**Hand-over after the visit: handling robot for small tool shops**

The buyer builds automation cells and sells them from a catalogue to small toolmaking shops and training workshops. He wants a six-axis industrial arm that travels on a floor track. It takes electrodes and workpieces from a rack and loads a machining centre and a spark erosion machine. He expects to sell 200 a year.

**Work**
- The tool flange carries 12 kg, tool included, with its centre 100 mm in front of the flange.
- A gripper comes with it, for electrodes of up to 0.7 kg on shanks 8 to 16 mm wide.
- The wrist reaches 1.2 m from the arm's upright axis at any height from 0.8 to 1.2 m above the floor.
- The arm turns at least 150° each way, as machines stand on both sides.
- It travels at least 3.3 m, and covers that in 6 s.
- It returns to a taught point within 0.2 mm.

**Site**
- The fixed track has a strip of floor 5.5 m by 1.1 m. The whole may weigh 1,000 kg.
- Concrete floors are up to 10 mm out of level over the strip.
- There are chips, graphite dust and coolant mist. People will step on the track, so it must bear 100 kg.
- Cells run two shifts. Broken leads are the buyer's commonest complaint about other robots, and he wants none in five years.
- If the control fails at full speed, the carriage must stay on the track and the arm must not wind round past its range.

**Must fit**
- Tools to ISO 9409-1-50-4-M6.
- The buyer's own cabinet, which holds one 200 V three-phase servo drive per axis and 24 V, and stands beside one end of the track.
- Shop air at 0.5 MPa, in 6 mm tube.

## Design

**What the brief loads**

The moving mass is about 350 kg: carriage 155, arm 186, load 12 (estimates). Two cases size most of the machine. One is the arm stretched level with 12 kg, 200 mm beyond the wrist centre. The other is a runaway at full speed.

**1. Getting 350 kg along 3.3 m in 6 s**

I set 0.67 m/s, which takes 3.3/0.67 + 0.1 = 5.0 s.
- A ball screw loses. With 40 mm diameter and lead it must turn at 1,000 rpm, and over a 4 m span it whirls at about 300.
- Rack and pinion has no such limit. A 2 kW motor, a 10:1 planetary gearbox and a module 2 pinion of 30 teeth give 6.4 × 10/0.030 = 2.1 kN, rated 2.0 kN. That accelerates the mass at 5.7 m/s².
- At the 5 kN peak the pinion's tooth root sees about 5,000/(23 × 2 × 0.36) = 300 MPa, so it is case-hardened 16MnCr5.
- The gearbox slides 0.5 mm either way in its seat. A screw sets the backlash.

**2. A bed that stays straight on a poor floor**

- Two 100 × 100 × 6 tubes stand on six pairs of M20 levelling screws, 810 mm apart. The worst rail load is about 350 × 9.81/2 + 660/0.304 = 3.9 kN. It bends a tube by about 0.06 mm between feet, and the foot bar by about as much.
- Filling the tubes with concrete would damp better, but adds 0.0077 m² × 9.1 m × 2,400 = 170 kg and breaks the 1,000 kg limit.
- The bed is two weldments, 2,360 and 2,200 mm long, so each can be milled whole. Dowels and four M16 join them.
- Seats for rail and rack are milled in one holding after welding and stress relief, so the mesh stays even along the track.
- The rails lie under folded checker covers, and the rack lies under a guard with its teeth facing outward. Each cover has a middle support, which halves its free span to 530 mm.

**3. Stopping a runaway**

- *Track.* Two 40 × 40 mm polyurethane buffers stand at each end. They take ½ × 350 × 0.67² = 79 J, and the push of the drive. I estimate 13 mm of squeeze at 22 kN. At the end plate's upper screws that gives 22,000 × 162/27,800 = 128 MPa. The controller stops 35 mm short, which leaves 3,720 of 3,790 mm.
- *J1.* At full stretch the arm has about 76 kg·m², so 260°/s holds ½ × 76 × 4.54² = 780 J. A 25 mm steel pin hangs from the turret, meets a rib on the base just past 170°, bends and is replaced. A rigid stop would pass the blow into the castings.
- *J4.* With the load swung out sideways, J4 turns about 2.3 kg·m², most of it its own gearing, so 470°/s holds ½ × 2.3 × 8.2² = 77 J. With no stop it would wind on and tear the wrist motors' leads. A soft 16 mm dowel stands in the elbow's nose, 92 mm off the axis, and meets a lug on the forearm at 167°, which leaves J4 165° each way. The dowel bends at about 16³/6 × 500/42 = 8,100 N, or 750 N·m. Less the drive's 98 and the load's 26, that stops J4 in 77/626 = 0.12 rad, 7° further on, where the leads twist by 174/0.611 = 285°/m. The dowel is then pulled and replaced.

**4. Reach without a heavy arm**

The shoulder stands 780 mm above the floor, near the lowest working height. Links of 614 and 640 mm with a 155 mm elbow offset reach 155 + 614 + 659 = 1,428 mm at shoulder height, and 1,356 mm at 1.2 m.

| Axis | Needs (N·m) | Rated (N·m) | Motor at top speed |
|---|---|---|---|
| J1, 105:1 | 490 gives 6.4 rad/s² | 490 | 4,550 rpm |
| J2, 121:1 | 555 to hold | 600 | 4,640 |
| J3, 108:1 | 190 to hold | 245 | 4,680 |
| J4, 75:1 | 26 to hold | 39 | 5,880 |
| J5, 80:1 | 26 to hold | 34 | 6,270 |
| J6, 50:1 | 12, load 100 mm off axis | 16 | 5,830 |

J2 is the tight one: (18 × 0.31 + 25 × 0.65 + 11 × 1.07 + 4 × 1.33 + 12 × 1.47) × 9.81 = 555 N·m, on estimated masses. So the lower arm, elbow and forearm are aluminium A356; iron is 2.6 times as dense. Base and turret are iron, as J2 does not lift them.

Motors J2 and J3 sit on their axes and drive cycloidal reducers, whose own bearings carry the links. J1's motor stands off centre, which frees the middle for the harness. Its spur gears are ground to 0.08 mm of backlash, which is 0.08/84/32.5 × 1,428 = 0.04 mm at the wrist.

**5. A slim wrist**

Motors on the wrist itself would load J4 and J5. They lie in the forearm instead, 168 and 240 mm behind the J5 axis, and drive by toothed belts. J5 has a strain wave unit in the left cheek. J6 runs through a cross shaft on the J5 axis and a pair of mitre gears, so J5 also turns J6, and the controller corrects for it.

**6. Leads that live through the twist**

- Clamped at both ends of the 178 mm J1 tube, the leads would twist 170/0.178 = 955°/m. Robot cable stands 360.
- So the harness runs on below the tube, round a loop in the base, to a second clamp. It has 645 mm free: 170/0.645 = 264°/m.
- The wrist motors' leads pass the hollow J4 shaft in a liner that turns only with the forearm, with 611 mm or more free: 165/0.611 = 270°/m.
- A drag chain feeds the carriage from a closed terminal box at one end of the bed.

**7. Making 200 a year**

- *Sand casting:* base, turret, lower arm, elbow, forearm, back cover. Patterns pay at this number. The shapes get draft, cores that stand on open mouths, and 3 mm of stock on most machined faces.
- *Sawn stock, welded, then milled:* the bed.
- *Laser-cut sheet and plate, bent where needed:* brackets, guards, trays. The checker covers are punched, which also forms the tread.
- *Milling:* risers, wrist housing.
- *Hobbing:* track pinion and J1's spur gears. The racks' teeth are milled, and all these teeth are hardened.
- *Turning:* shafts, pins, flanges. Running seats are ground.
- *Injection moulding:* the two PC-ABS belt covers.
- *Powder printing:* the PA12 belt guard.
- *Bought:* motors with brakes and absolute encoders, reducers, guides, chain, belts, pulleys, mitre gears, bearings, gripper, connectors.

**8. Assembly and service**

1. Weld, stress-relieve, mill and paint the two bed lengths. Join and level them.
2. Fit rails with blocks, end plates, racks and guards.
3. Fit risers, covers and buffers, then the carriage with its drive, and the robot plate.
4. Fit chain and terminal box.
5. Build the arm on a bench: J1 reducer into turret, turret onto base. Thread the harness through J1, and shut its lower clamp with J1 at zero.
6. Add the lower arm, then the elbow with its forearm and wrist, and lead the harness on to them.
7. Hoist the arm by two eyes in the shoulder, bolt it down, plug it in, fit the gripper and zero the axes.

For service, the end plates unscrew so that the guide blocks can run off the rails. One nipple greases the four blocks and the pinion's felt wheel. Pins and notches re-zero the arm.

**9. Check against the brief**

- 12 kg at the flange: not shown yet. J2 is tightest at 555 of 600 N·m, too little room for estimated masses. They are to be weighed; if J2 then needs over 600, the links must be lightened or its reducer enlarged.
- Electrodes of 0.7 kg: not met. With coolant on the shank, at a friction of 0.1, the estimated 28 N a jaw holds 2 × 0.1 × 28 = 5.6 N, and the electrode weighs 6.9 N. The gripper needs a larger cylinder, for at least twenty times that weight, 137 N a jaw; it loads the wrist more, and its grip is to be tested. Its wider body would cover the adapter's screws, so the adapter has to be worked out with it. Shanks of 8 to 16 mm: met, as the fingers open from 2 to 22 mm.
- Reach 1.2 m: met, 1,356 mm at the worst height.
- Turn 150°: met, 170° each way.
- Travel 3.3 m in 6 s: met, 3.72 m, and 5.0 s for 3.3 m.
- Return within 0.2 mm: not as drawn, as the track's mesh alone has 2 × 0.12 = 0.24 mm of play. The gearbox's screw must take that up first; then the whole is to be tested.
- Strip 5.5 × 1.1 m: met, 5.06 × 0.97 m over connectors and brackets, with the chain's bend at the far end of travel.
- 1,000 kg: to be weighed; I estimate 840 to 930 kg.
- Floor 10 mm out: met, the feet go 17 mm down and 40 up.
- Dust and mist: covers, seals and gaskets are there; to be tested.
- A person of 100 kg: to be tested.
- Two shifts: the motors' heating and the life of reducers and guides are still to be worked out for a working cycle.
- Leads for five years: to be tested. The twist figures are sums, not a life.
- Runaway: to be tested, on track, J1 and J4. Not met on J2 and J3: their hard stops are sized for the push of their drives, not for a crash at full speed. Both need stops that absorb that blow, as J1's pin does; their size and the castings round them are to be worked out, and they will cost J2 over 23° of its range and may cost J3 a few. Not met on J5 and J6 either, which have no hard stops: J5 would drive the gripper's adapter into the forearm, and J6 would wind up the air tubes. Each needs a stop that acts before that.
- Tool pattern: met, four M6 on a 50 mm circle, with a 31.5 mm recess and a 6 mm dowel.
- Air: met, the unions take 6 mm tube and the valve and gripper work at 0.5 MPa.
- Cabinet supply: the voltages fit. The buyer has yet to say whether three of its drives give 29 A peaks, and whether it gives 4 A at 24 V.

Trade-offs, of which the last three stay open:
- Even the larger gripper will hold far less than the arm. Heavy workpieces need their own tool.
- J2 can lower the elbow onto the track cover at 132°, so the controller keeps a zone round the track clear. That fails with the control, so J2's new stop must act before this angle.
- The gripper's adapter would meet the forearm at 139° of J5, so the soft limit is 135°. J5's missing stop has to act between the two.
- With air tubes fitted, J6 stays within one turn. Its missing stop has to hold it there if the control fails.
The model that follows still has the small gripper and the weak stops on J2 and J3, and no stops on J5 and J6. Please don't build from it yet: I release it only when all of these are put right.

design.py (build123d, millimetres) builds the pieces and their assembly, and ends with product, the parts list, where each made piece names the folder of its shop programs. Its other words: bodies: what moves as one, the first standing still; joins: how the copies of a body hold; joints: a tree, each at 0 in the pose drawn; stops: copies that meet at the end of a range; loops: pins that close a linkage; couples: gears, screws, belts and cables; cables: drawn only; order: each copy with the way it comes from, and how far; show: about six seconds of the product at work; yearly: how many are made in a year; spec: the ratings, loads, sizes and flows of such a product; drives: what moves each axis; tools: tool points with their payload. Part 1 of 7:

FILE: design.py
"""Six-axis handling arm on a rack-driven floor track. Millimetres and degrees."""

import functools
import math
from bisect import bisect
from collections import namedtuple
from itertools import accumulate

from build123d import *


# ---------------------------------------------------------------- faces and patterns


def top(z, x=0, y=0):
    return Plane((x, y, z), (1, 0, 0), (0, 0, 1))


def under(z, x=0, y=0):
    return Plane((x, y, z), (1, 0, 0), (0, 0, -1))


def right(x, y=0, z=0):
    return Plane((x, y, z), (0, 1, 0), (1, 0, 0))


def left(x, y=0, z=0):
    return Plane((x, y, z), (0, 1, 0), (-1, 0, 0))


def front(y, x=0, z=0):
    return Plane((x, y, z), (-1, 0, 0), (0, 1, 0))


def back(y, x=0, z=0):
    return Plane((x, y, z), (1, 0, 0), (0, -1, 0))


def ring(circle, count, first=0):
    turns = [math.radians(first + 360 * k / count) for k in range(count)]
    return [(circle / 2 * math.cos(a), circle / 2 * math.sin(a)) for a in turns]


def corners(u, v, u0=0, v0=0):
    return [(u0 + u, v0 - v), (u0 + u, v0 + v), (u0 - u, v0 + v), (u0 - u, v0 - v)]


def pad(width, height, r, u0=0, v0=0):
    """A rounded rectangle, as the circles (u, v, r) that its outline runs round."""
    return [(u, v, r) for u, v in corners(width / 2 - r, height / 2 - r, u0, v0)]


def disc(d, u=0, v=0):
    return [(u, v, d / 2)]


# Machined features. A plane's normal points out of the metal, toward the spindle.
Facing = namedtuple("Facing", "plane shape stock")  # an open face at the plane
Pocket = namedtuple("Pocket", "plane shape stock")  # a floor at the plane, cleared inside shape
Bore = namedtuple("Bore", "plane d depth cored seat", defaults=(0, True))  # seat: H7, with a lead-in
Holes = namedtuple("Holes", "plane points d depth kind", defaults=("drill",))  # drill, blind, ream or flat
Taps = namedtuple("Taps", "plane points d depth through", defaults=(False,))
Slot = namedtuple("Slot", "plane start end width high")  # a floor at the plane, as wide as its cutter

PITCH = {3: 0.5, 4: 0.7, 5: 0.8, 6: 1, 8: 1.25, 10: 1.5, 12: 1.75, 14: 1, 16: 2, 20: 2.5}  # M14 is the fine thread of the air unions
TAP_DRILL = {3: 2.5, 4: 3.3, 5: 4.2, 6: 5, 8: 6.8, 10: 8.5, 12: 10.2, 14: 13, 16: 14, 20: 17.5}
CLEAR = {3: 3.4, 4: 4.5, 5: 5.5, 6: 6.6, 8: 9, 10: 11, 12: 13.5, 16: 18, 20: 22}
KEY_RISE = {4: 1.5, 5: 2, 6: 2.5}  # how far a DIN 6885 key of each width stands out of its shaft
CENTRE = [(0, 0)]
LEAD_IN, PLAY, PRESS, KEY_ROOM, STOCK, DRAFT = 0.8, 0.04, 0.02, 0.3, 3, 1.5
DOWEL, ZERO = 12, 4  # the track's dowels; the notches and pin holes by which the axes are zeroed
Diamond = namedtuple("Diamond", "d length sunk land waist lead_in collar seat seat_depth")  # beside a round dowel, a diamond pin takes up 0.08 to 0.1 either way in the distance of the two holes
TRACK_PIN, J4_PIN = Diamond(DOWEL, 28, 16, 2.5, 9, LEAD_IN, 16, 18, 3), Diamond(4, 12, 7, 1, 3, 0.3, 6, 7, 1.5)  # for riser, robot plate and base; for the J4 plate
EDGE_BREAK, BRUSHED = 0.5, 0.3  # edges that a hand meets: as the chamfer mill leaves them on thick plates and the forearm, and the brushes on sheet too long to tumble


def collar_seat(pin, face, holes):
    """The counterbore for a diamond pin's collar, in the second hole of a pair."""
    return Bore(face.shift_origin(face.from_local_coords(holes[1])), pin.seat, pin.seat_depth, 0, False)


def notch(face, rim, outward, depth):
    """A zero mark: a half-round notch in the rim of a face."""
    return Slot(face.offset(-depth), (rim[0] + 2 * ZERO * outward[0], rim[1] + 2 * ZERO * outward[1]), rim, ZERO, depth)


# ---------------------------------------------------------------- axes and pose

FOOT_Z, SHOULDER_Y, SHOULDER_Z = 330, 155, 450
LOWER_ARM, ELBOW_OFFSET, FOREARM, FLANGE_Y, TOOL_LENGTH = 614, 155, 640, 100, 256
POSE = {"J1": -5, "J2": -26, "J3": -41, "J4": 0, "J5": -75, "J6": 0}
RANGE = {"J1": (-170, 170), "J2": (-90, 155), "J3": (-85, 150), "J4": (-165, 165), "J5": (-150, 150), "J6": (-455, 455)}
# Zero: a pin through two holes on J2 and J5; a pair of notches in line on J1, J3, J4 and J6; a gauge block between the deck and the near end plate on the track

FOOT = Pos(0, 0, FOOT_Z)
TURRET = FOOT * Rot(0, 0, POSE["J1"])
LOWER = TURRET * Pos(0, SHOULDER_Y, SHOULDER_Z) * Rot(-POSE["J2"], 0, 0)
ELBOW = LOWER * Pos(0, 0, LOWER_ARM) * Rot(POSE["J3"], 0, 0)
CASING = ELBOW * Pos(0, 0, ELBOW_OFFSET)
FORE = CASING * Rot(0, POSE["J4"], 0)
WRIST = FORE * Pos(0, FOREARM, 0) * Rot(POSE["J5"], 0, 0)
HAND = WRIST * Pos(0, FLANGE_Y, 0) * Rot(-90, 0, 0) * Rot(0, 0, POSE["J6"])

# ---------------------------------------------------------------- bed

BED_NEAR, BED_LENGTH = -3525, 4560
BED_FAR = BED_NEAR + BED_LENGTH
BED_JOINT = 2360  # the bed is two weldments, each short enough to be milled whole
NEAR, FAR = (0, BED_JOINT), (BED_JOINT, BED_LENGTH)
BEAM, BEAM_WALL, BEAM_R, BEAM_X, BEAM_Z = 100, 6, 10, 160, 62  # section
STRIP_T, LAND, STRIP_Z = 15, 5, BEAM_Z + BEAM  # the seats are milled into the flats after welding; the land that is left is the datum of rails and racks
SEAT_Z = STRIP_Z + STRIP_T
RAIL_STRIP, RACK_STRIP = (122, 182), (-250, -122)
CROSS_W, CROSS_H, CROSS_WALL, CROSS_R, CROSS_Z, CROSS_LENGTH = 120, 80, 5, 8, 72, 2 * BEAM_X - BEAM
CROSS_VENT = Holes(under(0), CENTRE, 8, CROSS_WALL)
JOINT_H, JOINT_T, JOINT_BOLTS = 184, 20, corners(70, 64)
JOINT_PINS = Holes(top(JOINT_T), [(-80, 0), (80, 0)], DOWEL, JOINT_T, "ream")
END_W, END_T, END_BOTTOM, END_TOP, END_R, END_VENT = 444, 20, BEAM_Z - 10, 328, 8, 20
END_SHAPE = pad(END_W, END_TOP - END_BOTTOM, END_R, 0, (END_TOP + END_BOTTOM) / 2)
BEAM_PLUG, BEAM_PLUG_T, BEAM_PLUG_BEVEL, END_BOLTS = BEAM - 2 * BEAM_WALL - 0.4, 20, 5, [(0, -28), (0, 28)]  # the end plates are screwed to plugs in the beams, so that the guide blocks can be run off their rails
BEAM_PLUG_V = (BEAM_PLUG - BEAM) / 2 + BEAM_WALL  # a plug lies on the tube's floor while it is welded
END_TAPS = Taps(top(0), END_BOLTS, 12, BEAM_PLUG_T, True)
END_HOLES = Holes(top(END_T), [(s * BEAM_X + u, BEAM_Z + BEAM / 2 + v) for s in (-1, 1) for u, v in END_BOLTS], CLEAR[12], END_T)
BUFFER_D, BUFFER_LENGTH, BUFFER_X, BUFFER_Z = 40, 40, 115, 302  # each pair stops the carriage from full speed; the polyurethane reaches down to the plate, with no collar under it
BUFFER_TAPS = Taps(top(END_T), [(s * BUFFER_X, BUFFER_Z) for s in (-1, 1)], 10, END_T, True)
EARTH_TAP, LUG_T, LUG_ARM, LUG_H = Taps(left(-BEAM / 2, 50, BEAM / 2), CENTRE, 6, BEAM_WALL, True), 1, 11, 13  # in the side of the left beam
FOOT_BAR, FOOT_BAR_W, FOOT_BAR_T, FOOT_BAR_R, JACK_X = 614, 100, 15, 14, 272
FEET_Y = [-3410 + 810 * k for k in range(6)]
JACK_D, JACK_THREAD, JACK_HEAD_D, JACK_HEAD, JACK_FLATS, JACK_FLATS_H = 20, 120, 16, 22, 13, 14  # a stud in the floor plate
JACK_PROFILE = [(JACK_D / 2 - 1.5, 0), (JACK_D / 2, 1.5), (JACK_D / 2, JACK_THREAD - 2),
                (JACK_HEAD_D / 2, JACK_THREAD), (JACK_HEAD_D / 2, JACK_THREAD + JACK_HEAD - 1), (JACK_HEAD_D / 2 - 1, JACK_THREAD + JACK_HEAD)]
JACK_HOLE = Holes(top(JACK_THREAD + JACK_HEAD), CENTRE, 8, 6)
FLOOR_PLATE, FLOOR_PLATE_W, FLOOR_PLATE_T, ANCHOR_Y, FLOOR_PLATE_Y = 150, 70, 20, -80, -35
FLOOR_TAP = Taps(top(FLOOR_PLATE_T), CENTRE, JACK_D, FLOOR_PLATE_T, True)

RAIL_X, RAIL_W, RAIL_H, RAIL_LENGTH, RAIL_PITCH, RAIL_GRIP = 152, 28, 26, 4480, 80, 14  # size-30 profile rail
RAIL_HOLES = [RAIL_PITCH * (k + 0.5) for k in range(RAIL_LENGTH // RAIL_PITCH)]
RAIL_START = (BED_LENGTH - RAIL_LENGTH) / 2
BLOCK_W, BLOCK_LENGTH, BLOCK_H, BLOCK_HOLES, BLOCK_Y, BLOCK_PORT = 60, 98, 45, corners(20, 20), 265, 42

MODULE, BACKLASH, TRACK_TEETH, PINION_W = 2, 0.12, 30, 28
RACK, RACK_TEETH, RACK_COUNT, RACK_PITCH_X, RACK_SCREW_X, RACK_GAP = 24, 145, 5, -255, -242, 0.1
RACK_LENGTH = RACK_TEETH * math.pi * MODULE
RACK_HOLES = [RACK_LENGTH / 2 + 125 * k for k in range(-3, 4)]
RACK_BOLTS = Holes(top(RACK), [(RACK_SCREW_X - RACK_PITCH_X, y) for y in RACK_HOLES], CLEAR[6], RACK)
RACK_STARTS = [2 + RACK_LENGTH * k for k in range(RACK_COUNT)]
RAIL_DATUM, RACK_DATUM = RAIL_X + RAIL_W / 2, RACK_PITCH_X - MODULE + RACK
GUARD_LENGTH, GUARD_T, GUARD_SCREW_X, GUARD_HOLES = 912, 2, -202, (17, 455.5, 894)
GUARD_SECTION = [(-252, 32.5), (-216, 32.5), (-216, LAND + GUARD_T / 2), (-193, LAND + GUARD_T / 2)]
GUARD_STARTS = [GUARD_LENGTH * k for k in range(BED_LENGTH // GUARD_LENGTH)]
RAIL_TAPS = {s: Taps(top(STRIP_T), [(s * RAIL_X, RAIL_START + y) for y in RAIL_HOLES], 8, STRIP_T, True) for s in (-1, 1)}
RACK_TAPS = Taps(top(STRIP_T), [(RACK_SCREW_X, y0 + y) for y0 in RACK_STARTS for y in RACK_HOLES], 6, STRIP_T, True)
GUARD_TAPS = Taps(top(STRIP_T + LAND), [(GUARD_SCREW_X, y0 + y) for y0 in GUARD_STARTS for y in GUARD_HOLES], 5, 11)

COVER_LENGTH, COVER_W, COVER_TOP, COVER_T, COVER_R, COVER_SKIRT, COVER_BEVEL, SEAM = 1140, 372, 278, 2.5, 2.5, 25, 10, 1
COVER_X = (COVER_W - COVER_T) / 2
COVER_SIDE = [(COVER_X - COVER_BEVEL, -COVER_T / 2), (COVER_X, -COVER_T / 2 - COVER_BEVEL), (COVER_X, -COVER_SKIRT)]
COVER_SECTION = [*((-x, z) for x, z in COVER_SIDE[::-1]), *COVER_SIDE]
COVER_SCREW_X, COVER_SCREW_Y = 84, COVER_LENGTH / 2 - 40
COVER_HOLES = corners(COVER_SCREW_X, COVER_SCREW_Y)
COVERS_Y = [BED_NEAR + COVER_LENGTH * (k + 0.5) for k in range(BED_LENGTH // COVER_LENGTH)]
TREAD_L, TREAD_W, TREAD_H, TREAD_PITCH, TREAD_ROW, TREAD_COUNT = 25, 4, 1.2, 38, 19, (9, 58)  # rows that lean left and right in turn, set off by half a pitch; embossed, not rolled
TREADS = [(x, y, -45 if k % 2 else 45)
          for k in range(TREAD_COUNT[1]) for i in range(TREAD_COUNT[0] - k % 2)
          for x, y in [((i - (TREAD_COUNT[0] - k % 2 - 1) / 2) * TREAD_PITCH, (k - (TREAD_COUNT[1] - 1) / 2) * TREAD_ROW)]
          if all(math.dist((x, y), hole) > 22 for hole in COVER_HOLES)]
SUPPORT_T, SUPPORT_W, SUPPORT_X, SUPPORT_H = 5, 30, 99, COVER_TOP - COVER_T - CROSS_Z - CROSS_H
SUPPORT_SECTION = [(-SUPPORT_X, -SUPPORT_H), (-SUPPORT_X, -SUPPORT_T / 2), (SUPPORT_X, -SUPPORT_T / 2), (SUPPORT_X, -SUPPORT_H)]
SUPPORT_TAPS = Taps(top(0), [(-COVER_SCREW_X, 0), (COVER_SCREW_X, 0)], 5, SUPPORT_T, True)
CROSS_Y = [BED_NEAR + 70, *(BED_NEAR + COVER_LENGTH * k / 2 for k in range(1, 2 * len(COVERS_Y))), BED_FAR - 70]

# ---------------------------------------------------------------- drag chain

CHAIN_X, CHAIN_W, CHAIN_H, CHAIN_SIDE, CHAIN_PITCH, CHAIN_BAR, CHAIN_PIN = -484, 150, 62, 12, 67, (24, 6), 18
CHAIN_STOP, CHAIN_BACK, CHAIN_TURN = 31, 0.2, 180 / 7  # what the stops inside its cheeks let one link turn against the next, forward and back, and what it turns in the bend; the longest free run sags 27
CHAIN_END_BACK = 2  # the end link swivels further
CHAIN_PANEL, CHAIN_LATCH, CHAIN_LATCH_X = (100, 12, 1), (4, 6), 57  # each crossbar has a sunk panel, and a slot at each end by which it is prised open
CHAIN_R = CHAIN_PITCH / 2 / math.tan(math.radians(CHAIN_TURN / 2))
TRAY_NEAR, TRAY_LENGTH, TRAY_W, TRAY_H, TRAY_T, TRAY_Z, TRAY_PITCH, TRAY_SCREW_X = -3555, 1550, 204, 56, 2, 62, 77.5, 84
TRAY_X = (TRAY_W - TRAY_T) / 2
TRAY_SECTION = [(-TRAY_X, TRAY_H), (-TRAY_X, TRAY_T / 2), (TRAY_X, TRAY_T / 2), (TRAY_X, TRAY_H)]
TRAY_HOLES = [(s * TRAY_SCREW_X, TRAY_PITCH * k) for k in range(1, round(TRAY_LENGTH / TRAY_PITCH)) for s in (-1, 1)]
ARMS_Y = [TRAY_NEAR + TRAY_PITCH * k for k in (3, 15, 27, 32, 45, 57)]
ARM_T, ARM_W, ARM_STUD_X, ARM_BOLT_Z, ARM_BOLT_Y, BEAM_SIDE = 6, 70, -618, 112, 20, -BEAM_X - BEAM / 2
ARM_SECTION = [(-636, TRAY_Z - ARM_T / 2), (BEAM_SIDE - ARM_T / 2, TRAY_Z - ARM_T / 2), (BEAM_SIDE - ARM_T / 2, 130)]
ARM_TRAY_TAPS = Taps(top(TRAY_Z), [(CHAIN_X + s * TRAY_SCREW_X, 0) for s in (-1, 1)], 5, ARM_T, True)
ARM_STUD_HOLE = Holes(top(TRAY_Z), [(ARM_STUD_X, 0)], CLEAR[12], ARM_T)
ARM_BOLTS = Holes(left(BEAM_SIDE - ARM_T, 0, ARM_BOLT_Z), [(-ARM_BOLT_Y, 0), (ARM_BOLT_Y, 0)], CLEAR[6], ARM_T)
BEAM_TAPS = Taps(left(-BEAM / 2, 0, ARM_BOLT_Z - BEAM_Z), [(y - BED_NEAR + s * ARM_BOLT_Y, 0) for y in ARMS_Y for s in (-1, 1)], 6, BEAM_WALL, True)
CHAIN_START, CHAIN_FOOT, CHAIN_FOOT_T, CHAIN_SCREW_X, LOWER_RUN, UPPER_RUN = -3550, 50, 4, 45, 63, 8  # runs in links
LEADS = {"track power": (-35, 11), "air": (-21, 6), "power": (-5, 20), "encoders": (14, 12), "24 V": (28, 9), "track encoder": (42, 8)}  # place across the chain, and diameter
CLAMP_Y = (-49, -35)  # from an end bracket's pivot
CHAIN_PIVOT = CHAIN_START + CHAIN_FOOT + CHAIN_H / 2
CHAIN_BEND_Y = CHAIN_PIVOT + LOWER_RUN * CHAIN_PITCH
CHAIN_END = CHAIN_BEND_Y - UPPER_RUN * CHAIN_PITCH - CHAIN_FOOT - CHAIN_H / 2
TRAY_ANCHORS = [(s * CHAIN_SCREW_X, CHAIN_START + CHAIN_FOOT / 2 - TRAY_NEAR) for s in (-1, 1)]
CHAIN_LOW = TRAY_Z + TRAY_T + CHAIN_H / 2
CHAIN_HIGH = CHAIN_LOW + 2 * CHAIN_R
SHELF_T, SHELF_Y, SHELF_W, SHELF_Z = 6, 156, 100, CHAIN_HIGH - CHAIN_H / 2

# ---------------------------------------------------------------- carriage

DECK_W, DECK_FRONT, DECK_REAR, DECK_T, DECK_Z, EAR_X, EAR_Y = 480, -460, 230, 25, 310, -352, -316
DECK_Y = (DECK_FRONT + DECK_REAR) / 2
RISER_LENGTH, RISER_FOOT_X, RISER_LEG_X, RISER_FOOT, RISER_Z = 630, 120, 194, 20, SEAT_Z + BLOCK_H
RISER_H = DECK_Z - DECK_T - RISER_Z
RISER_BOLTS, RISER_PINS = [(217, y) for y in (-180, -60, 60, 180)], [(217, -120), (217, 120)]  # the left riser is dowelled to the deck; the right one finds its place from its rail
RISER_LIP, RISER_DATUM, GREASE_WAYS = 4, RAIL_X + BLOCK_W / 2, [(s * (BLOCK_Y - BLOCK_PORT), RISER_FOOT / 2) for s in (-1, 1)]
PLATE, PLATE_T, PLATE_BOLTS, FOOT_BOLTS, FOOT_PINS = 380, FOOT_Z - DECK_Z, corners(172, 80), corners(130, 130), [(-100, 140), (100, 140)]
PLATE_PINS = [(-172, 0), (172, 0)]
DRIVE_X, DRIVE_Y = RACK_PITCH_X - MODULE * TRACK_TEETH / 2, -388
GEARBOX_H, GEARBOX_PILOT, GEARBOX_BOLTS, GEARBOX_NOSE, PINION_Z = 116, 80, ring(104, 4, 45), 76, SEAT_Z + 1
PINION_PILOT, PINION_HOLES = 18, Holes(under(0), ring(34, 6), CLEAR[8], PINION_W)  # the pinion is screwed to the gearbox's flange, where friction carries 300 N m
FELT_TEETH, FELT_TURN, FELT_AXLE, FELT_FEED_Z = 18, 110, 12, 262  # a felt wheel greases the pinion's flanks
FELT_PILOT = (10, 6)  # its axle does not turn to go in: one screw from below holds it and the wheel
FELT_X, FELT_Y = (centre + off for centre, off in zip((DRIVE_X, DRIVE_Y), ring(MODULE * (TRACK_TEETH + FELT_TEETH), 1, FELT_TURN)[0]))
SHELF_SECTION = [(-578, SHELF_Z - SHELF_T / 2), (-252, SHELF_Z - SHELF_T / 2), (-252, DECK_Z + SHELF_T / 2), (-200, DECK_Z + SHELF_T / 2)]
SHELF_BOLTS = [(-217, SHELF_Y - 32), (-217, SHELF_Y + 32)]
SHELF_TAPS = Taps(top(SHELF_Z), [(CHAIN_X + s * CHAIN_SCREW_X, CHAIN_END + CHAIN_FOOT / 2) for s in (-1, 1)], 6, SHELF_T, True)
APRON_T, APRON_R, APRON_BOTTOM, APRON_NOTCH, APRON_BOLTS = 2, 6, 190, (-260, 228), [(-330, DECK_Z - 12), (-216, DECK_Z - 12)]
APRON_SECTION = [(-196, DECK_FRONT - 1), (EAR_X - 3, DECK_FRONT - 1), (EAR_X - 3, EAR_Y + 2), (-264, EAR_Y + 2)]
GREASER_X, GREASER_Y, PIPE_Z, PIPE_D, PIPE_ROWS, PIPE_CLIP_X, PIPE_CLIP_ARM = 196, -252, 9, 4, (-9, 0, 9), -165, 19
TRAVEL = (BED_NEAR + BUFFER_LENGTH - DECK_FRONT, BED_FAR - BUFFER_LENGTH - DECK_REAR)  # from buffer to buffer; the controller stops 35 short of each
MESH_RANGE, MESH_TAP = 0.5, Taps(left(EAR_X, DRIVE_Y, DECK_Z - DECK_T / 2), CENTRE, 10, 28, True)  # a screw pushes the gearbox along its oval seat to set the backlash
DECK_BOLTS = [(s * x, DECK_Y + y) for s in (-1, 1) for x, y in RISER_BOLTS]
DECK_CUTS = {
    "gearbox seat": Pocket(top(DECK_Z - DECK_T, DRIVE_X, DRIVE_Y), [(s * MESH_RANGE, 0, GEARBOX_PILOT / 2 + 0.2) for s in (1, -1)], DECK_T),
    "riser counterbores": Holes(top(DECK_Z), DECK_BOLTS, 20, 13, "flat"),
    "riser holes": Holes(top(DECK_Z), DECK_BOLTS, CLEAR[12], DECK_T),
    "riser dowel holes": Holes(top(DECK_Z), [(-x, DECK_Y + y) for x, y in RISER_PINS], DOWEL, DECK_T, "ream"),
    "robot plate dowel holes": Holes(top(DECK_Z), PLATE_PINS, DOWEL, DECK_T, "ream"),
    "riser pin seat": collar_seat(TRACK_PIN, under(DECK_Z - DECK_T, 0, DECK_Y), [(-x, -y) for x, y in RISER_PINS]),
    "robot plate pin seat": collar_seat(TRACK_PIN, top(DECK_Z), PLATE_PINS),
    "felt axle seat": Bore(under(DECK_Z - DECK_T, FELT_X, FELT_Y), *FELT_PILOT, 0, False),
    "felt axle thread": Taps(top(DECK_Z, FELT_X, FELT_Y), CENTRE, 6, DECK_T - FELT_PILOT[1], True),
    "robot plate threads": Taps(top(DECK_Z), PLATE_BOLTS, 12, DECK_T, True),
    "gearbox holes": Holes(top(DECK_Z, DRIVE_X, DRIVE_Y), GEARBOX_BOLTS, CLEAR[8], DECK_T),
    "chain bracket threads": Taps(top(DECK_Z), SHELF_BOLTS, 8, 17),
    "grease block threads": Taps(top(DECK_Z, GREASER_X, GREASER_Y), [(0, -20), (0, 20)], 5, 12),
    "pipe clip thread": Taps(top(DECK_Z, PIPE_CLIP_X, GREASER_Y - PIPE_CLIP_ARM), CENTRE, 5, 12),
}
APRON_TAPS = Taps(back(DECK_FRONT), APRON_BOLTS, 6, 13)
RISER_CUTS = {
    "block seat": Pocket(under(0), pad(76, RISER_LENGTH + 26, 12, RISER_DATUM - 38), RISER_LIP),
    "step": Pocket(top(RISER_FOOT), pad(88, RISER_LENGTH + 26, 12, RISER_LEG_X - 44), RISER_H - RISER_FOOT),
    "block holes": Holes(top(RISER_FOOT), [(RAIL_X + u, s * BLOCK_Y + v) for s in (-1, 1) for u, v in BLOCK_HOLES], CLEAR[8], RISER_FOOT),
    "deck threads": Taps(top(RISER_H), RISER_BOLTS, 12, 21),
    "dowel holes": Holes(top(RISER_H), RISER_PINS, DOWEL, 14, "ream"),
}
RISER_GREASE = {
    "threads": Taps(right(DECK_W / 2), GREASE_WAYS, 10, 10),
    "ways": Holes(right(DECK_W / 2), GREASE_WAYS, 8, DECK_W / 2 - RAIL_X + 4, "blind"),
    "outlets": Holes(under(0), [(RAIL_X, y) for y, _ in GREASE_WAYS], 3, RISER_FOOT / 2),
}
PLATE_CUTS = {
    "bolt holes": Holes(top(PLATE_T), PLATE_BOLTS, CLEAR[12], PLATE_T),
    "foot threads": Taps(top(PLATE_T), FOOT_BOLTS, 16, PLATE_T, True),
    "dowel holes": Holes(top(PLATE_T), FOOT_PINS + PLATE_PINS, DOWEL, PLATE_T, "ream"),
    "foot pin seat": collar_seat(TRACK_PIN, top(PLATE_T), FOOT_PINS),
}
PLATE_HOLE, PLATE_R = 180, 12

# ---------------------------------------------------------------- motors and reducers, to catalogue sizes

Frame = namedtuple("Frame", "square flange circle bolt pilot boss shaft key")
BIG, SMALL = Frame(130, 12, 145, 8, 110, 5, 22, 6), Frame(60, 8, 70, 5, 50, 3, 14, 5)
BIG_SHAFT, BIG_COLLAR, SMALL_SHAFT, SMALL_COLLAR, OUTLET = 45, 12, 30, 14, (9, 28, -96)  # a wrist motor's own lead leaves its encoder cap at the outlet
MOTORS = {"Main": (BIG, 216, BIG_SHAFT), "J3": (BIG, 194, BIG_SHAFT), "J4": (SMALL, 146, SMALL_SHAFT), "Wrist": (SMALL, 106, SMALL_SHAFT)}  # frame, length, shaft
PLUG_D, PLUG_RISE, PLUG_LENGTH = 22, 28, 72
WASHER_D, WASHER_T = 30, 4

J1_TEETH, J1_RATIO, J1_MOTOR_ANGLE, J1_PINION_W, J1_WHEEL_W, J1_WHEEL_Z, J1_WHEEL_BORE = (26, 84), 32.5, 210, 34, 20, 252, 60
J1_DISTANCE = MODULE * sum(J1_TEETH) / 2
J1_BACKLASH = 0.04  # each gear; their flanks are ground after hardening
J1_MOTOR = (J1_DISTANCE * math.cos(math.radians(J1_MOTOR_ANGLE)), J1_DISTANCE * math.sin(math.radians(J1_MOTOR_ANGLE)))
J1_SEAT_Z, J1_FLANGE_Z, J1_FLANGE_T, J1_CARRIER_D, J1_PILOT, J1_CASE_D = 147, 182, 20, 150, 182, 222
J1_CASE_BOLTS, J1_CARRIER_BOLTS, J1_WHEEL_BOLTS = ring(204, 8, J1_MOTOR_ANGLE + 22.5), ring(118, 8, 22.5), ring(76, 6)
Cycloid = namedtuple("Cycloid", "motor_x rear seat flange case_d pilot out_d case_bolts case_bolt out_bolts out_bolt ratio")
J2 = Cycloid(-72, 24, 52, 25, 183, 151, 140, ring(168, 12, 15), 8, ring(108, 12, 15), 10, 121)
J3 = Cycloid(-12, 40, 58, 20, 133, 110, 104, ring(122, 12, 15), 6, ring(76, 8, 22.5), 8, 108)
BARREL_X, HUB_X, OUTPUT_X = 90, 93, 96
J4_RATIO, J5_RATIO, J6_RATIO = 50, 80, 50
PULLEY_TEETH, J4_TEETH, BELT_PITCH, BELT_W, PULLEY_W, J4_DISTANCE = 24, 36, 5, 9, 16, 89.5  # HTD 5M; the J4 belt is 330 long
J4_FIXED_D, J4_OUT_D, J4_SPIGOT, J4_FIXED_BOLTS, J4_OUT_BOLTS, J4_INPUT_BOLTS = 110, 142, 116, ring(100, 8, 22.5), ring(132, 12, 15), ring(50, 4, 45)
J5_CASE_D, J5_CASE_T, J5_OUT_D, J5_SPIGOT, J5_SEAT_X, J5_END_X = 90, 17, 70, 50, 52, 72
J5_CASE_BOLTS, J5_OUT_BOLTS, J5_OUT_THREAD = ring(84, 12, 15), ring(62, 16, 11.25), 6  # size 20: twelve M3 through the case's flange, sixteen blind M3 in the output's own face
J6_CASE_D, J6_PILOT, J6_OUT_D, J6_CASE_T, J6_CASE_BOLTS, J6_OUT_BOLTS = 79, 50, 58, 16, ring(70, 6), ring(48, 4, 22.5)

# ---------------------------------------------------------------- base

BASE_FOOT, BASE_FOOT_T, BASE_TOP, ZERO_BOSS_TOP, BASE_DECK_Z = 314, 24, 178, 172, 128
BASE_BODY = {-STOCK: pad(302, 302, 110), 90: pad(276, 276, 114), BASE_TOP: pad(256, 256, 125)}
J1_STOP_R, J1_STOP_W, J1_STOP_TOP = 184, 26, 166  # a pin under the turret's front meets this rib 0.8 degrees past either end of J1's range
J1_PIN_D, J1_PIN_TIP, J1_LUG_R, J1_LUG_Z = 25, 144, 36, (231, 287)  # in a crash at full speed, load and reach the pin bends 25 degrees under its lug, takes 900 J at 32 kN, and is replaced
J1_PIN_GROOVE, J1_PIN_SCREW_Z, J1_BUFFER = (21, 9), 275, (32, 151, 175)  # the groove's diameter and width; the buffer's diameter and ends
PANEL_Y, PANEL_Z, PANEL_W, PANEL_H, PANEL_T, PANEL_WINDOW = -198, 74, 184, 120, 4, (156, 90)
PANEL_SCREWS = [*corners(84, 53), (0, 53)]
CORD, TUBE_CORD, TUBE_RING_Z = 3, 1.5, 137  # O-rings, squeezed by a sixth in grooves 4/3 of the cord wide
TUBE_D, TUBE_BORE, TUBE_MOUTH_R, TUBE_FLANGE_D, TUBE_FLANGE_T, TUBE_BOLTS = 50, 44, 6, 78, 6, ring(66, 3, 90)
BASE_COVER, BASE_COVER_T, BASE_COVER_Z = pad(244, 244, 93), 4, 8  # it hangs by four ears in pockets of the sole, and bears the harness's loop
BASE_EAR_W, BASE_EAR_PLAY, BASE_EAR_ROOTS, BASE_COVER_SCREWS = 20, 0.5, ring(240, 4, 45), ring(300, 4, 45)
# The harness takes J1's twist over 645 mm: it is free from the turret's clamp, down the tube and round the base to the clamp on the cover
J1_LEADS = [((13, 0), 7), ((9, 9), 9), ((-1, 13), 6), ((-9, 7), 11), ((-14, -1), 6), ((-7, -9), 11), ((1, -14), 6), ((9, -9), 7), ((1, 5), 7), ((-3, -1), 5), ((4, -2), 6)]  # place in the bundle, and diameter
HARNESS_BORE, INSERT_GRIP, INSERT_COLLAR, INSERT_SQUEEZE = 38, 10, 2, 0.8  # a rubber insert in each clamp grips every lead
BASE_CLAMP_AT, BASE_CLAMP_W, BASE_CLAMP_L, BASE_CLAMP_RISE, BASE_CLAMP_SCREWS = (32, -60), 16, 68, 28, ring(52, 2, 90)
BASE_CLAMP_TAPS = Taps(top(BASE_COVER_Z, *BASE_CLAMP_AT), BASE_CLAMP_SCREWS, 5, BASE_COVER_T, True)
BASE_CUTS = {
    "sole": Facing(under(0), pad(340, 400, 20, 0, 30), 2 * STOCK),
    "deck underside": Pocket(under(BASE_DECK_Z), disc(146), STOCK + 1),
    "cable tube seat": Bore(under(BASE_DECK_Z), TUBE_D, J1_SEAT_Z - BASE_DECK_Z + 1, 42),
    "carrier holes": Holes(under(BASE_DECK_Z), J1_CARRIER_BOLTS, CLEAR[10], J1_SEAT_Z - BASE_DECK_Z),
    "cable tube threads": Taps(under(BASE_DECK_Z), TUBE_BOLTS, 5, 12),
    "earth thread": Taps(under(BASE_DECK_Z), [(0, 58)], 6, 11),
    **{f"cover pocket {k}": Slot(under(BASE_COVER_Z), root, end, BASE_EAR_W, BASE_COVER_Z) for k, (root, end) in enumerate(zip(BASE_EAR_ROOTS, BASE_COVER_SCREWS), 1)},
    "cover threads": Taps(under(BASE_COVER_Z), BASE_COVER_SCREWS, 5, 10),
    "dowel holes": Holes(under(0), [(x, -y) for x, y in FOOT_PINS], DOWEL, 14, "ream"),
    "carrier seat": Bore(top(J1_SEAT_Z + 5), J1_CARRIER_D, 5),
    "bolt spot faces": Holes(top(BASE_FOOT_T + 3), FOOT_BOLTS, 32, 3, "flat"),
    "bolt holes": Holes(top(BASE_FOOT_T), FOOT_BOLTS, CLEAR[16], BASE_FOOT_T),
    "J1 zero notch": Slot(top(ZERO_BOSS_TOP - ZERO / 2), (0, -132), (0, -148), ZERO, ZERO),
    "panel face": Facing(back(PANEL_Y, 0, PANEL_Z), pad(200, 156, 5), 6),
    "panel threads": Taps(back(PANEL_Y, 0, PANEL_Z), PANEL_SCREWS, 5, 10),
}
SOCKET_X, SOCKET_CUTOUT, SOCKET_SCREWS, SOCKET_H, HOOD_H = 48, (35, 64), corners(16, 41.5), 28, 58  # size 10B heavy-duty connector
ROUND_Z, ROUND_D, AIR_Z, AIR_D = 28, 20, -2, 14
SUPPLY_Y, SUPPLY_REAR, SUPPLY_W, SUPPLY_H, SUPPLY_LID = -170, -26, 260, 116, 6  # a closed terminal box, from the tray's near end
SUPPLY_T, SUPPLY_FOOT, SUPPLY_STUDS, TRACK_SOCKETS, EARTH_X = 6, 55, [(-164, -98), (164, -98)], [(-94, 0), (94, 0)], 66
SUPPLY_FACE, SUPPLY_MIDDLE = back(SUPPLY_Y + PANEL_T, 0, SUPPLY_H / 2), (SUPPLY_Y + SUPPLY_REAR) / 2
SUPPLY_BOX = pad(SUPPLY_W, SUPPLY_REAR - SUPPLY_Y, 8, 0, SUPPLY_MIDDLE)
SUPPLY_FEET = Taps(top(0), corners(SUPPLY_W / 2 + 9, 52, 0, SUPPLY_MIDDLE), 6, SUPPLY_T, True)
LID_TAPS = Taps(top(SUPPLY_H), [(u, v) for u, v, _ in SUPPLY_BOX], 5, 12)
BOARD_W, BOARD_H, BOARD_T, BOARD_Z, BOARD_HOLES, STANDOFF = 60, 30, 1.6, -28, [(-24, 9.5), (24, 9.5)], 10
HOLDER_X, HOLDER_Y, HOLDER_PEGS = -26, -5.5, [(2.75, 6), (49.23, -6)]  # Keystone 2460 holder for an AA cell, from its plus pin

# ---------------------------------------------------------------- turret

DRUM_R, DRUM_TOP, MOTOR_PAD_Z, ROOF_Z, SHOULDER_R, SEAL_D, SEAL_H = 140, 292, 296, 280, 110, 62, 7
SHOULDER_SIDE = [(SHOULDER_Y, SHOULDER_Z, SHOULDER_R), (70, 250, 25), (100, 245, 22)]
STOP_RADIUS, STOP_D, STOP_LENGTH, STOP_THREAD, STOP_STUD, RIB_X, RIB_TOP, STOP_PAD = 147, 28, 30, 16, 26, 74, 418, (26, 14)
J2_ZERO_R, EYE_X, EYE_Z, EYE_THREAD = 120, 139, 200, (8, 13)  # the eyes in the drum only lash the arm to its pallet
SLING_BOSSES, SLING_X, SLING_Z = [(-46, 40), (68, 36)], (-50, 65), SHOULDER_Z + SHOULDER_R + 17  # place and width of the bosses on the shoulder; place of their threads
# The arm, 186 kg, is hoisted by two DIN 580 M12 eyes (340 kg each, 240 at 45 degrees), which are screwed into the shoulder for the lift only; with J2 at 27 and J3 at -85 its centre of gravity hangs plumb under them
HOSE_TURN, HOSE_PAD_R, HOSE_R, HOSE_Z, HOSE_T, HOSE_W, HOSE_CLAMP_RISE, HOSE_CLAMP_EARS, HOSE_CLAMP_L = -27, 124, 215, 332, 5, 36, 21, 27, 40
HOSE_PAD = top(MOTOR_PAD_Z).rotated((0, 0, HOSE_TURN))
HOSE_BOLTS = [(HOSE_PAD_R, s * 10) for s in (-1, 1)]
HOSE_SECTION = [(HOSE_PAD_R - 10, MOTOR_PAD_Z + HOSE_T / 2), (160, MOTOR_PAD_Z + HOSE_T / 2), (160, HOSE_Z - HOSE_T / 2), (HOSE_R + 36, HOSE_Z - HOSE_T / 2)]
HOSE_TAPS = Taps(top(HOSE_Z, HOSE_R), [(s * HOSE_CLAMP_EARS, 0) for s in (-1, 1)], 5, HOSE_T, True)
HARNESS_TAP, HARNESS_Z, SLEEVE_HOSE = Taps(top(MOTOR_PAD_Z), [(16, -36)], 5, 10), (303, 313), 30  # a clamp takes the leads' twist and weight above the J1 tube
TURRET_CUTS = {
    "underside": Facing(under(J1_FLANGE_Z), disc(2 * DRUM_R + 10), STOCK),
    "stop pin seat": Holes(under(J1_LUG_Z[0], 0, J1_STOP_R), CENTRE, J1_PIN_D, J1_LUG_Z[1] - J1_LUG_Z[0], "ream"),
    "stop pin screw thread": Taps(front(J1_STOP_R + J1_LUG_R, 0, J1_PIN_SCREW_Z), CENTRE, 8, J1_LUG_R - J1_PIN_D / 2 + 1, True),
    "sling eye seats": Holes(top(SLING_Z + 3, 0, SHOULDER_Y), [(x, 0) for x in SLING_X], 32, 3, "flat"),
    "sling eye threads": Taps(top(SLING_Z, 0, SHOULDER_Y), [(x, 0) for x in SLING_X], 12, 24),
    "J1 zero notch": notch(under(J1_FLANGE_Z), (0, DRUM_R + 1.5), (0, 1), 18),
    "left eyebolt seat": Holes(left(-EYE_X - 4, 0, EYE_Z), CENTRE, 24, 4, "flat"),
    "left eyebolt thread": Taps(left(-EYE_X, 0, EYE_Z), CENTRE, EYE_THREAD[0], EYE_THREAD[1] + 2),
    "right eyebolt seat": Holes(right(EYE_X + 4, 0, EYE_Z), CENTRE, 24, 4, "flat"),
    "right eyebolt thread": Taps(right(EYE_X, 0, EYE_Z), CENTRE, EYE_THREAD[0], EYE_THREAD[1] + 2),
    "J2 zero hole": Holes(right(BARREL_X - 2, SHOULDER_Y, SHOULDER_Z + J2_ZERO_R), CENTRE, ZERO, 11, "ream"),
    "J1 reducer seat": Bore(under(J1_FLANGE_Z), J1_PILOT, 34, J1_PILOT - 2 * STOCK),
    "J1 reducer threads": Taps(under(J1_FLANGE_Z), [(x, -y) for x, y in J1_CASE_BOLTS], 10, 23),
    "cable tube hole": Bore(under(ROOF_Z), TUBE_D + 4, DRUM_TOP + 2 - ROOF_Z, 0, False),
    "seal seat": Bore(under(ROOF_Z), SEAL_D, SEAL_H, TUBE_D + 4),
    "J1 motor pad": Pocket(top(MOTOR_PAD_Z, *J1_MOTOR), pad(150, 148, 12), STOCK + 1),
    "J1 motor seat": Bore(top(MOTOR_PAD_Z, *J1_MOTOR), BIG.pilot, 6, 70),
    "J1 motor threads": Taps(top(MOTOR_PAD_Z, *J1_MOTOR), ring(BIG.circle, 4, 45)[1:3], 8, 16),
    "J1 motor threads into the drum": Taps(top(MOTOR_PAD_Z, *J1_MOTOR), ring(BIG.circle, 4, 45)[::3], 8, 26, True),
    "J1 grease ports": Taps(top(DRUM_TOP + 2), [(10, -52), (10, -80), (-64, 34)], 10, DRUM_TOP + 3 - ROOF_Z, True),
    "hose bracket threads": Taps(HOSE_PAD, HOSE_BOLTS, 6, 11),
    "harness clamp thread": HARNESS_TAP,
    "stop pad face": Pocket(top(RIB_TOP, RIB_X, SHOULDER_Y - STOP_RADIUS), pad(56, 56, 12, 0, -1), STOCK + 1),
    "stop pad thread": Taps(top(RIB_TOP, RIB_X, SHOULDER_Y - STOP_RADIUS), CENTRE, 8, 14),
    "J2 grease spot face": Holes(top(SHOULDER_Z + SHOULDER_R + 1, -5, SHOULDER_Y), CENTRE, 24, 3, "flat"),
    "J2 grease port": Taps(top(SHOULDER_Z + SHOULDER_R - 2, -5, SHOULDER_Y), CENTRE, 10, 14, True),
    "J2 motor face": Pocket(left(J2.motor_x, SHOULDER_Y, SHOULDER_Z), disc(200), STOCK + 1),
    "J2 motor seat": Bore(left(J2.motor_x, SHOULDER_Y, SHOULDER_Z), BIG.pilot, 20, BIG.pilot - 2 * STOCK),
    "J2 motor threads": Taps(left(J2.motor_x, SHOULDER_Y, SHOULDER_Z), ring(BIG.circle, 4, 45), 8, 19, True),
    "J2 barrel face": Pocket(right(BARREL_X, SHOULDER_Y, SHOULDER_Z), disc(2 * SHOULDER_R + 4), STOCK + 1),
    "J2 reducer recess": Bore(right(BARREL_X, SHOULDER_Y, SHOULDER_Z), J2.case_d + 2, BARREL_X - J2.seat, J2.pilot - 2 * STOCK, False),
    "J2 reducer seat": Bore(right(J2.seat, SHOULDER_Y, SHOULDER_Z), J2.pilot, 36, J2.pilot - 2 * STOCK),
    "J2 reducer threads": Taps(right(J2.seat, SHOULDER_Y, SHOULDER_Z), J2.case_bolts, J2.case_bolt, 18),
}

# ---------------------------------------------------------------- lower arm

ARM_PARTING, ARM_WALL, ARM_INNER_X, J2_FLOOR_X, J3_FLOOR_X, STOP_BOSS_X, ARM_PRINT_X = 126, 8, 100, 116, 113, 124, 235
GREASE_D, GREASE_DEPTH = 34, 5  # a pocket on both sides of each hub's floor
ARM_PLANE = Plane((0, 0, 0), (0, 0, 1), (1, 0, 0))
ARM_ROWS = [(s, -ahead, behind, ARM_INNER_X, outer, (5, 6), ARM_PARTING) for s, behind, ahead, outer in (
    (-105, 105, 105, 188), (70, 82, 110, 196), (170, 40, 118, 202), (280, 8, 126, 204), (390, 4, 124, 201), (490, 32, 108, 190), (560, 70, 94, 176), (701, 87, 87, 163))]
ARM_ENDS = dict(start=(105, 20), end=(87, 20))  # each hub's radius, and how far its outer face falls toward the tip
J2_HUB_D, J3_HUB_D, J2_MOUTH, J3_MOUTH = 204, 170, 134, 104
J3_STOP = (34, LOWER_ARM - 109)  # this pin meets the elbow's neck a few degrees past either end of J3's range
J3_ZERO_R, J3_ZERO_WAY = 92, ring(2, 1, 110)[0]
J3_ZERO = [J3_ZERO_R * c for c in J3_ZERO_WAY]
Holder = namedtuple("Holder", "floor posts hose rise tilt turn")  # a ribbed ring on two posts holds the end of each corrugated hose in its hub; it points nearly along the axis and lets the hose turn in it, so the joint hardly changes the loop

HOLDER_HEAD, HOLDER_OFF = 5, 27
J2_HOLDER = Holder(right(J2_FLOOR_X, 0, HOLDER_OFF), ring(52, 2), 32, 57, -58, -20)
J3_HOLDER = Holder(right(J3_FLOOR_X, 0, LOWER_ARM - HOLDER_OFF), ring(60, 2), 40, 47, 65, 30)
HATCH_X, HATCH_Y, HATCH_Z, HATCH_T, HATCH, HATCH_WINDOW, HATCH_SCREWS = 204, 54, 440, 2, pad(78, 124, 26), pad(46, 84, 20), corners(24, 46)
LOWER_CUTS = {
    "J2 hub face": Pocket(left(HUB_X), disc(J2_HUB_D), STOCK),
    "J3 hub face": Pocket(left(HUB_X, 0, LOWER_ARM), disc(J3_HUB_D), STOCK),
    "J2 stop pin face": Pocket(left(HUB_X), [(0, -STOP_RADIUS, 22), (0, -J2_ZERO_R, 14)], STOCK),
    "J3 stop pin face": Pocket(left(HUB_X, *J3_STOP), disc(44), STOCK),
    "J3 zero boss face": Pocket(left(HUB_X, J3_ZERO[0], LOWER_ARM + J3_ZERO[1]), disc(44), STOCK),
    "J2 zero hole": Holes(left(HUB_X, 0, J2_ZERO_R), CENTRE, ZERO, 8, "ream"),
    "J3 zero notch": notch(left(HUB_X, 0, LOWER_ARM), (J3_ZERO[0], -J3_ZERO[1]), (J3_ZERO_WAY[0], -J3_ZERO_WAY[1]), 16),
    "J2 pilot": Bore(left(HUB_X), J2.out_d, OUTPUT_X - HUB_X),
    "J3 pilot": Bore(left(HUB_X, 0, LOWER_ARM), J3.out_d, OUTPUT_X - HUB_X),
    "stop pin threads": Taps(left(HUB_X), [(0, -STOP_RADIUS), (J3_STOP[0], -J3_STOP[1])], STOP_THREAD, STOP_BOSS_X - HUB_X, True),
    "J2 screw floor": Pocket(right(J2_FLOOR_X), disc(J2_MOUTH - 4), STOCK + 1),
    "J3 screw floor": Pocket(right(J3_FLOOR_X, 0, LOWER_ARM), disc(J3_MOUTH - 6), STOCK + 1),
    "J2 holes": Holes(right(J2_FLOOR_X), J2.out_bolts, CLEAR[J2.out_bolt], J2_FLOOR_X - OUTPUT_X),
    "J3 holes": Holes(right(J3_FLOOR_X, 0, LOWER_ARM), J3.out_bolts, CLEAR[J3.out_bolt], J3_FLOOR_X - OUTPUT_X),
    "J2 grease port": Taps(right(J2_FLOOR_X - GREASE_DEPTH), CENTRE, 10, J2_FLOOR_X - OUTPUT_X - 2 * GREASE_DEPTH, True),
    "J3 grease port": Taps(right(J3_FLOOR_X - GREASE_DEPTH, 0, LOWER_ARM), CENTRE, 10, J3_FLOOR_X - OUTPUT_X - 2 * GREASE_DEPTH, True),
    "J2 hose holder threads": Taps(J2_HOLDER.floor, J2_HOLDER.posts, 5, 10),
    "J3 hose holder threads": Taps(J3_HOLDER.floor, J3_HOLDER.posts, 5, 10),
    "hatch face": Pocket(right(HATCH_X, HATCH_Y, HATCH_Z), pad(100, 146, 30), STOCK + 1),
    "hatch threads": Taps(right(HATCH_X, HATCH_Y, HATCH_Z), HATCH_SCREWS, 5, 10),
}

# ---------------------------------------------------------------- elbow (z = 0 on the J4 axis)

PEAR_R, PEAR_TOP, PEAR_HALF, PEAR_CORNER, CASING_WALL, ELBOW_R = 80, 145, 57, 16, 8, 87
PEAR = [(0, 0, PEAR_R), (PEAR_HALF - PEAR_CORNER, PEAR_TOP - PEAR_CORNER, PEAR_CORNER), (PEAR_CORNER - PEAR_HALF, PEAR_TOP - PEAR_CORNER, PEAR_CORNER)]
NOSE = [(0, 0, 68), (14, 48, 30), (-14, 48, 30)]
CASING_BACK, CASING_KNEE, CASING_FRONT, CASING_FLOOR, J4_PLATE_T, BACK_COVER_H, BACK_COVER_WALL = -56, 104, 150, 132, 8, 78, 5
PLATE_Y = CASING_BACK - J4_PLATE_T
BACK_SCREWS = [(0, PEAR_TOP - 8), (-72, 0), (0, -72), (72, 0)]
J4_PLATE_SCREWS, J4_PLATE_PINS = [(-50, 88), (-46, -46), (46, -46), (50, 88)], [(-52, -52), (52, -52)]
J4_CABLE_HOLE, WRIST_SOCKETS, WRIST_SOCKET_D, WRIST_PLUG = (48, 46, 25.3), [(52, -18), (24, -50)], 15, 49  # the wrist motors are plugged in under the back cover
WRIST_PLUG_RISE, WRIST_PLUG_TURNS, AIR_BOWS = 18, (-8, 80), (41, 35)  # their sockets are angled, and aim the leads round both sides of the belt guard; the air tubes bow over it
J3_LEADS, J3_EXIT = [(9, 9), (-8, 6)], left(-77, 56)  # place and diameter in the grommet, whose hole passes their plugs
VALVE_Y, VALVE_Z, ENTRY_X, ENTRY_Y, ENTRY_Z, ENTRY_T = 20, PEAR_TOP + 2, 86, 42, 60, 3
Grommet = namedtuple("Grommet", "bore hole rim lip")
TUBE_GROMMET, J3_GROMMET, HOSE_FITTING = Grommet(6, 10, 13, 2), Grommet(0, 34, 38, 3), (40, 54, 36)  # the fitting: thread, outside, length
ENTRY, ENTRY_SCREWS, ENTRY_HOSE, ENTRY_PORTS = pad(96, 150, 14), corners(36, 62), 20, [(u, 54) for u in (-21, -7, 7, 21)]
ENTRY_WINDOW = [(24, -36, 14), (24, 36, 14), (21, 54, 8.5), (-21, 54, 8.5), (-24, 36, 14), (-24, -36, 14)]
BOX_W, BOX_L, BOX_H, BOX_T, BOX_FOOT, BOX_SCREW_X, BOX_PORTS, VALVE_SCREWS = 112, 112, 120, 1.5, 16, 30, [(y, 33) for y in (-24, -8, 8, 24)], [(-24, 0), (24, 0)]
BOX_SCREWS = corners(BOX_SCREW_X, BOX_L / 2 + 10)
J3_AXIS = (0, -ELBOW_OFFSET)
J4_STOP_D, J4_STOP_R = 16, 92  # a soft dowel in the nose meets a lug on the forearm 1.8 degrees past either end of J4's range; in a crash at full speed it bends 15 degrees, and is replaced
ELBOW_CUTS = {
    "clamping holes": Holes(right(BARREL_X + STOCK, *J3_AXIS), ring(154, 2), 8, BARREL_X + STOCK - J3.motor_x),  # the hub covers them
    "J3 barrel face": Facing(right(BARREL_X, *J3_AXIS), disc(2 * ELBOW_R + 6), STOCK + 2),
    "J3 reducer recess": Bore(right(BARREL_X, *J3_AXIS), J3.case_d + 2, BARREL_X - J3.seat, J3.pilot - 2 * STOCK, False),
    "J3 reducer seat": Bore(right(J3.seat, *J3_AXIS), J3.pilot, 26, J3.pilot - 2 * STOCK),
    "J3 reducer threads": Taps(right(J3.seat, *J3_AXIS), J3.case_bolts, J3.case_bolt, 14),
    "J3 zero notch": Slot(right(BARREL_X - 6 - ZERO / 2, *J3_AXIS), J3_ZERO, [(J3_ZERO_R + 10) * c for c in J3_ZERO_WAY], ZERO, ZERO),
    "cable entry face": Pocket(right(ENTRY_X, ENTRY_Y, ENTRY_Z), pad(116, 170, 14), STOCK + 1),
    "cable entry threads": Taps(right(ENTRY_X, ENTRY_Y, ENTRY_Z), ENTRY_SCREWS, 4, 10),
    "J3 motor face": Pocket(left(J3.motor_x, *J3_AXIS), pad(138, 140, 16), STOCK + 1),
    "J3 motor seat": Bore(left(J3.motor_x, *J3_AXIS), BIG.pilot, 19, BIG.pilot - 2 * STOCK),
    "J3 motor threads": Taps(left(J3.motor_x, *J3_AXIS), ring(BIG.circle, 4, 45), 8, 16),
    "J3 grommet face": Pocket(J3_EXIT, disc(J3_GROMMET.rim + 4), 4),
    "J3 cable hole": Bore(J3_EXIT, J3_GROMMET.hole, CASING_WALL + 2, 0, False),
    "back face": Pocket(back(CASING_BACK), [(u, v, r + 3) for u, v, r in PEAR], 14),
    "back cover threads": Taps(back(CASING_BACK), BACK_SCREWS, 5, 13),
    "J4 plate threads": Taps(back(CASING_BACK), J4_PLATE_SCREWS, 5, 14),
    "J4 plate dowel holes": Holes(back(CASING_BACK), J4_PLATE_PINS, J4_PIN.d, 8, "ream"),
    "J4 plate pin seat": Holes(back(CASING_BACK), J4_PLATE_PINS[1:], J4_PIN.seat, J4_PIN.seat_depth, "flat"),
    "J4 screw spot faces": Holes(back(CASING_FLOOR - STOCK - 1), J4_FIXED_BOLTS, 14, STOCK + 1, "flat"),
    "J3 grease spot face": Holes(back(-84, 22, 44 - ELBOW_OFFSET), CENTRE, 20, 16, "flat"),
    "J3 grease port": Taps(back(-68, 22, 44 - ELBOW_OFFSET), CENTRE, 10, 13),
    "J3 grease way": Holes(back(-68, 22, 44 - ELBOW_OFFSET), CENTRE, 6, 38),
    "nose face": Facing(front(CASING_FRONT), disc(230), STOCK + 2),
    "J4 stop pin hole": Holes(front(CASING_FRONT), [(0, J4_STOP_R)], J4_STOP_D, 38, "ream"),
    "J4 zero notch": notch(front(CASING_FRONT), (68, 0), (1, 0), 3),
    "J4 reducer seat": Bore(front(CASING_FRONT), J4_FIXED_D, 3, 54),
    "J4 shaft hole": Bore(front(CASING_FRONT - 3), 60, 20, 54, False),
    "J4 reducer holes": Holes(front(CASING_FRONT - 3), J4_FIXED_BOLTS, CLEAR[5], CASING_FRONT - 3 - CASING_FLOOR),
    "valve box face": Facing(top(VALVE_Z, 0, VALVE_Y), pad(110, 170, 5), STOCK + 2),
    "valve box threads": Taps(top(VALVE_Z, 0, VALVE_Y), BOX_SCREWS + VALVE_SCREWS, 4, 12, True),
}
SLEEVE_D, SLEEVE_BORE, SLEEVE_WAIST, SLEEVE_FLANGE_D, SLEEVE_FLANGE_T, SLEEVE_END, SLEEVE_FACE, SLEEVE_SPIGOT = 40, 28, 35, 58, 6, -68, 147, (36, 4)
J4_BEARING, J4_BEARING_Y, J4_PULLEY_Y, J4_PULLEY_W, J4_PULLEY_BOLTS = (40, 52, 7), -57, -66, 13, ring(34, 6)
MOTOR_PLATE_T, TENSION, J4_SLIDE, J4_SLIDE_SCREWS = 5, 4, (82, 62), corners(35, 12)  # each belt is tensioned by sliding its motor's plate along slots
BELT_GUARD, BELT_GUARD_H, BELT_GUARD_T, BELT_GUARD_SCREWS = [(0, 0, 35.5), (0, J4_DISTANCE, 27.5)], 22, 2.5, [(-41, 12), (41, 12), (23, 116), (-23, 116)]
LINER_D, LINER_BORE, LINER_END, LINER_HUB_D, LINER_PILOT, LINER_HUB, LINER_STOP = 25, 23, -86.5, 48, 40, (184, 191, 207), 204  # a tube, borne at both ends, keeps the leads off the fast shaft
LINER_LEADS, LEAD_GRIP, LEAD_SQUEEZE = list(zip(ring(11, 4, 200), (7, 6, 6, 7))), 12, 0.4  # place and diameter; a rubber clamp in the forearm takes their twist
SLEEVE_CUTS = {
    "flange holes": Holes(top(SLEEVE_FACE), J4_INPUT_BOLTS, CLEAR[3], SLEEVE_FLANGE_T),
    "pulley threads": Taps(under(SLEEVE_END), J4_PULLEY_BOLTS, 3, 8),
}
J4_PLATE_CUTS = {
    "bearing seat": Bore(under(0), J4_BEARING[1] + PRESS / 2, J4_PLATE_T, 46),  # the outer ring floats: the reducer holds the shaft endwise
    "dowel holes": Holes(under(0), [(x, -y) for x, y in J4_PLATE_PINS], J4_PIN.d, 6, "ream"),
    **{f"tension slot {k}": Slot(under(J4_PLATE_T + 0.5, x, J4_DISTANCE + y), (0, -TENSION / 2), (0, TENSION / 2), 6, J4_PLATE_T + 0.5) for k, (x, y) in enumerate(J4_SLIDE_SCREWS, 1)},
    "guard threads": Taps(top(J4_PLATE_T), BELT_GUARD_SCREWS, 4, J4_PLATE_T, True),
    "screw holes": Holes(top(J4_PLATE_T), BACK_SCREWS + J4_PLATE_SCREWS, CLEAR[5], J4_PLATE_T),
}
BACK_COVER_CUTS = {
    "joint face": Facing(under(0, 0, 32), pad(170, 236, 5), 2),
    "screw holes": Holes(under(0), [(x, -y) for x, y in BACK_SCREWS], CLEAR[5], BACK_COVER_H),
    "spot faces": Holes(top(BACK_COVER_H + 1), BACK_SCREWS, 12, 5, "flat"),
}

# ---------------------------------------------------------------- forearm and wrist

FORE_FACE, FORE_R, CHEEK_X, GAP_X, GAP_Y, FORE_WALL, WRIST_X = 188, 74, 60, 43, 528, 7, 41
CHEEK, CHEEK_GROW, FORE_SIDES = [(FOREARM, 0, 58), (378, 0, 50)], 2, ("left side", "right side")
NECK_PLANE = Plane((0, 0, 0), (0, 1, 0), (1, 0, 0))
NECK_ROWS = [(y, -h, h, -w, w, n, 0) for y, h, w, n in ((FORE_FACE - STOCK, FORE_R, FORE_R, 2), (206, FORE_R - 1, FORE_R - 1, 2), (245, 53, 53, 2), (285, 44, 46, 2.3), (330, 43, 50, 3), (385, 44, 54, 4))]
MOTOR_Y = {"J5": 472.5, "J6": 400}  # for belts of 455 and 600 mm
PULLEY_X = CHEEK_X + SMALL_COLLAR
MOTOR_PLATE, MOTOR_PLATE_SCREWS, MOTOR_WINDOW = (102, 74), corners(43, 27), pad(68, 70, 5)
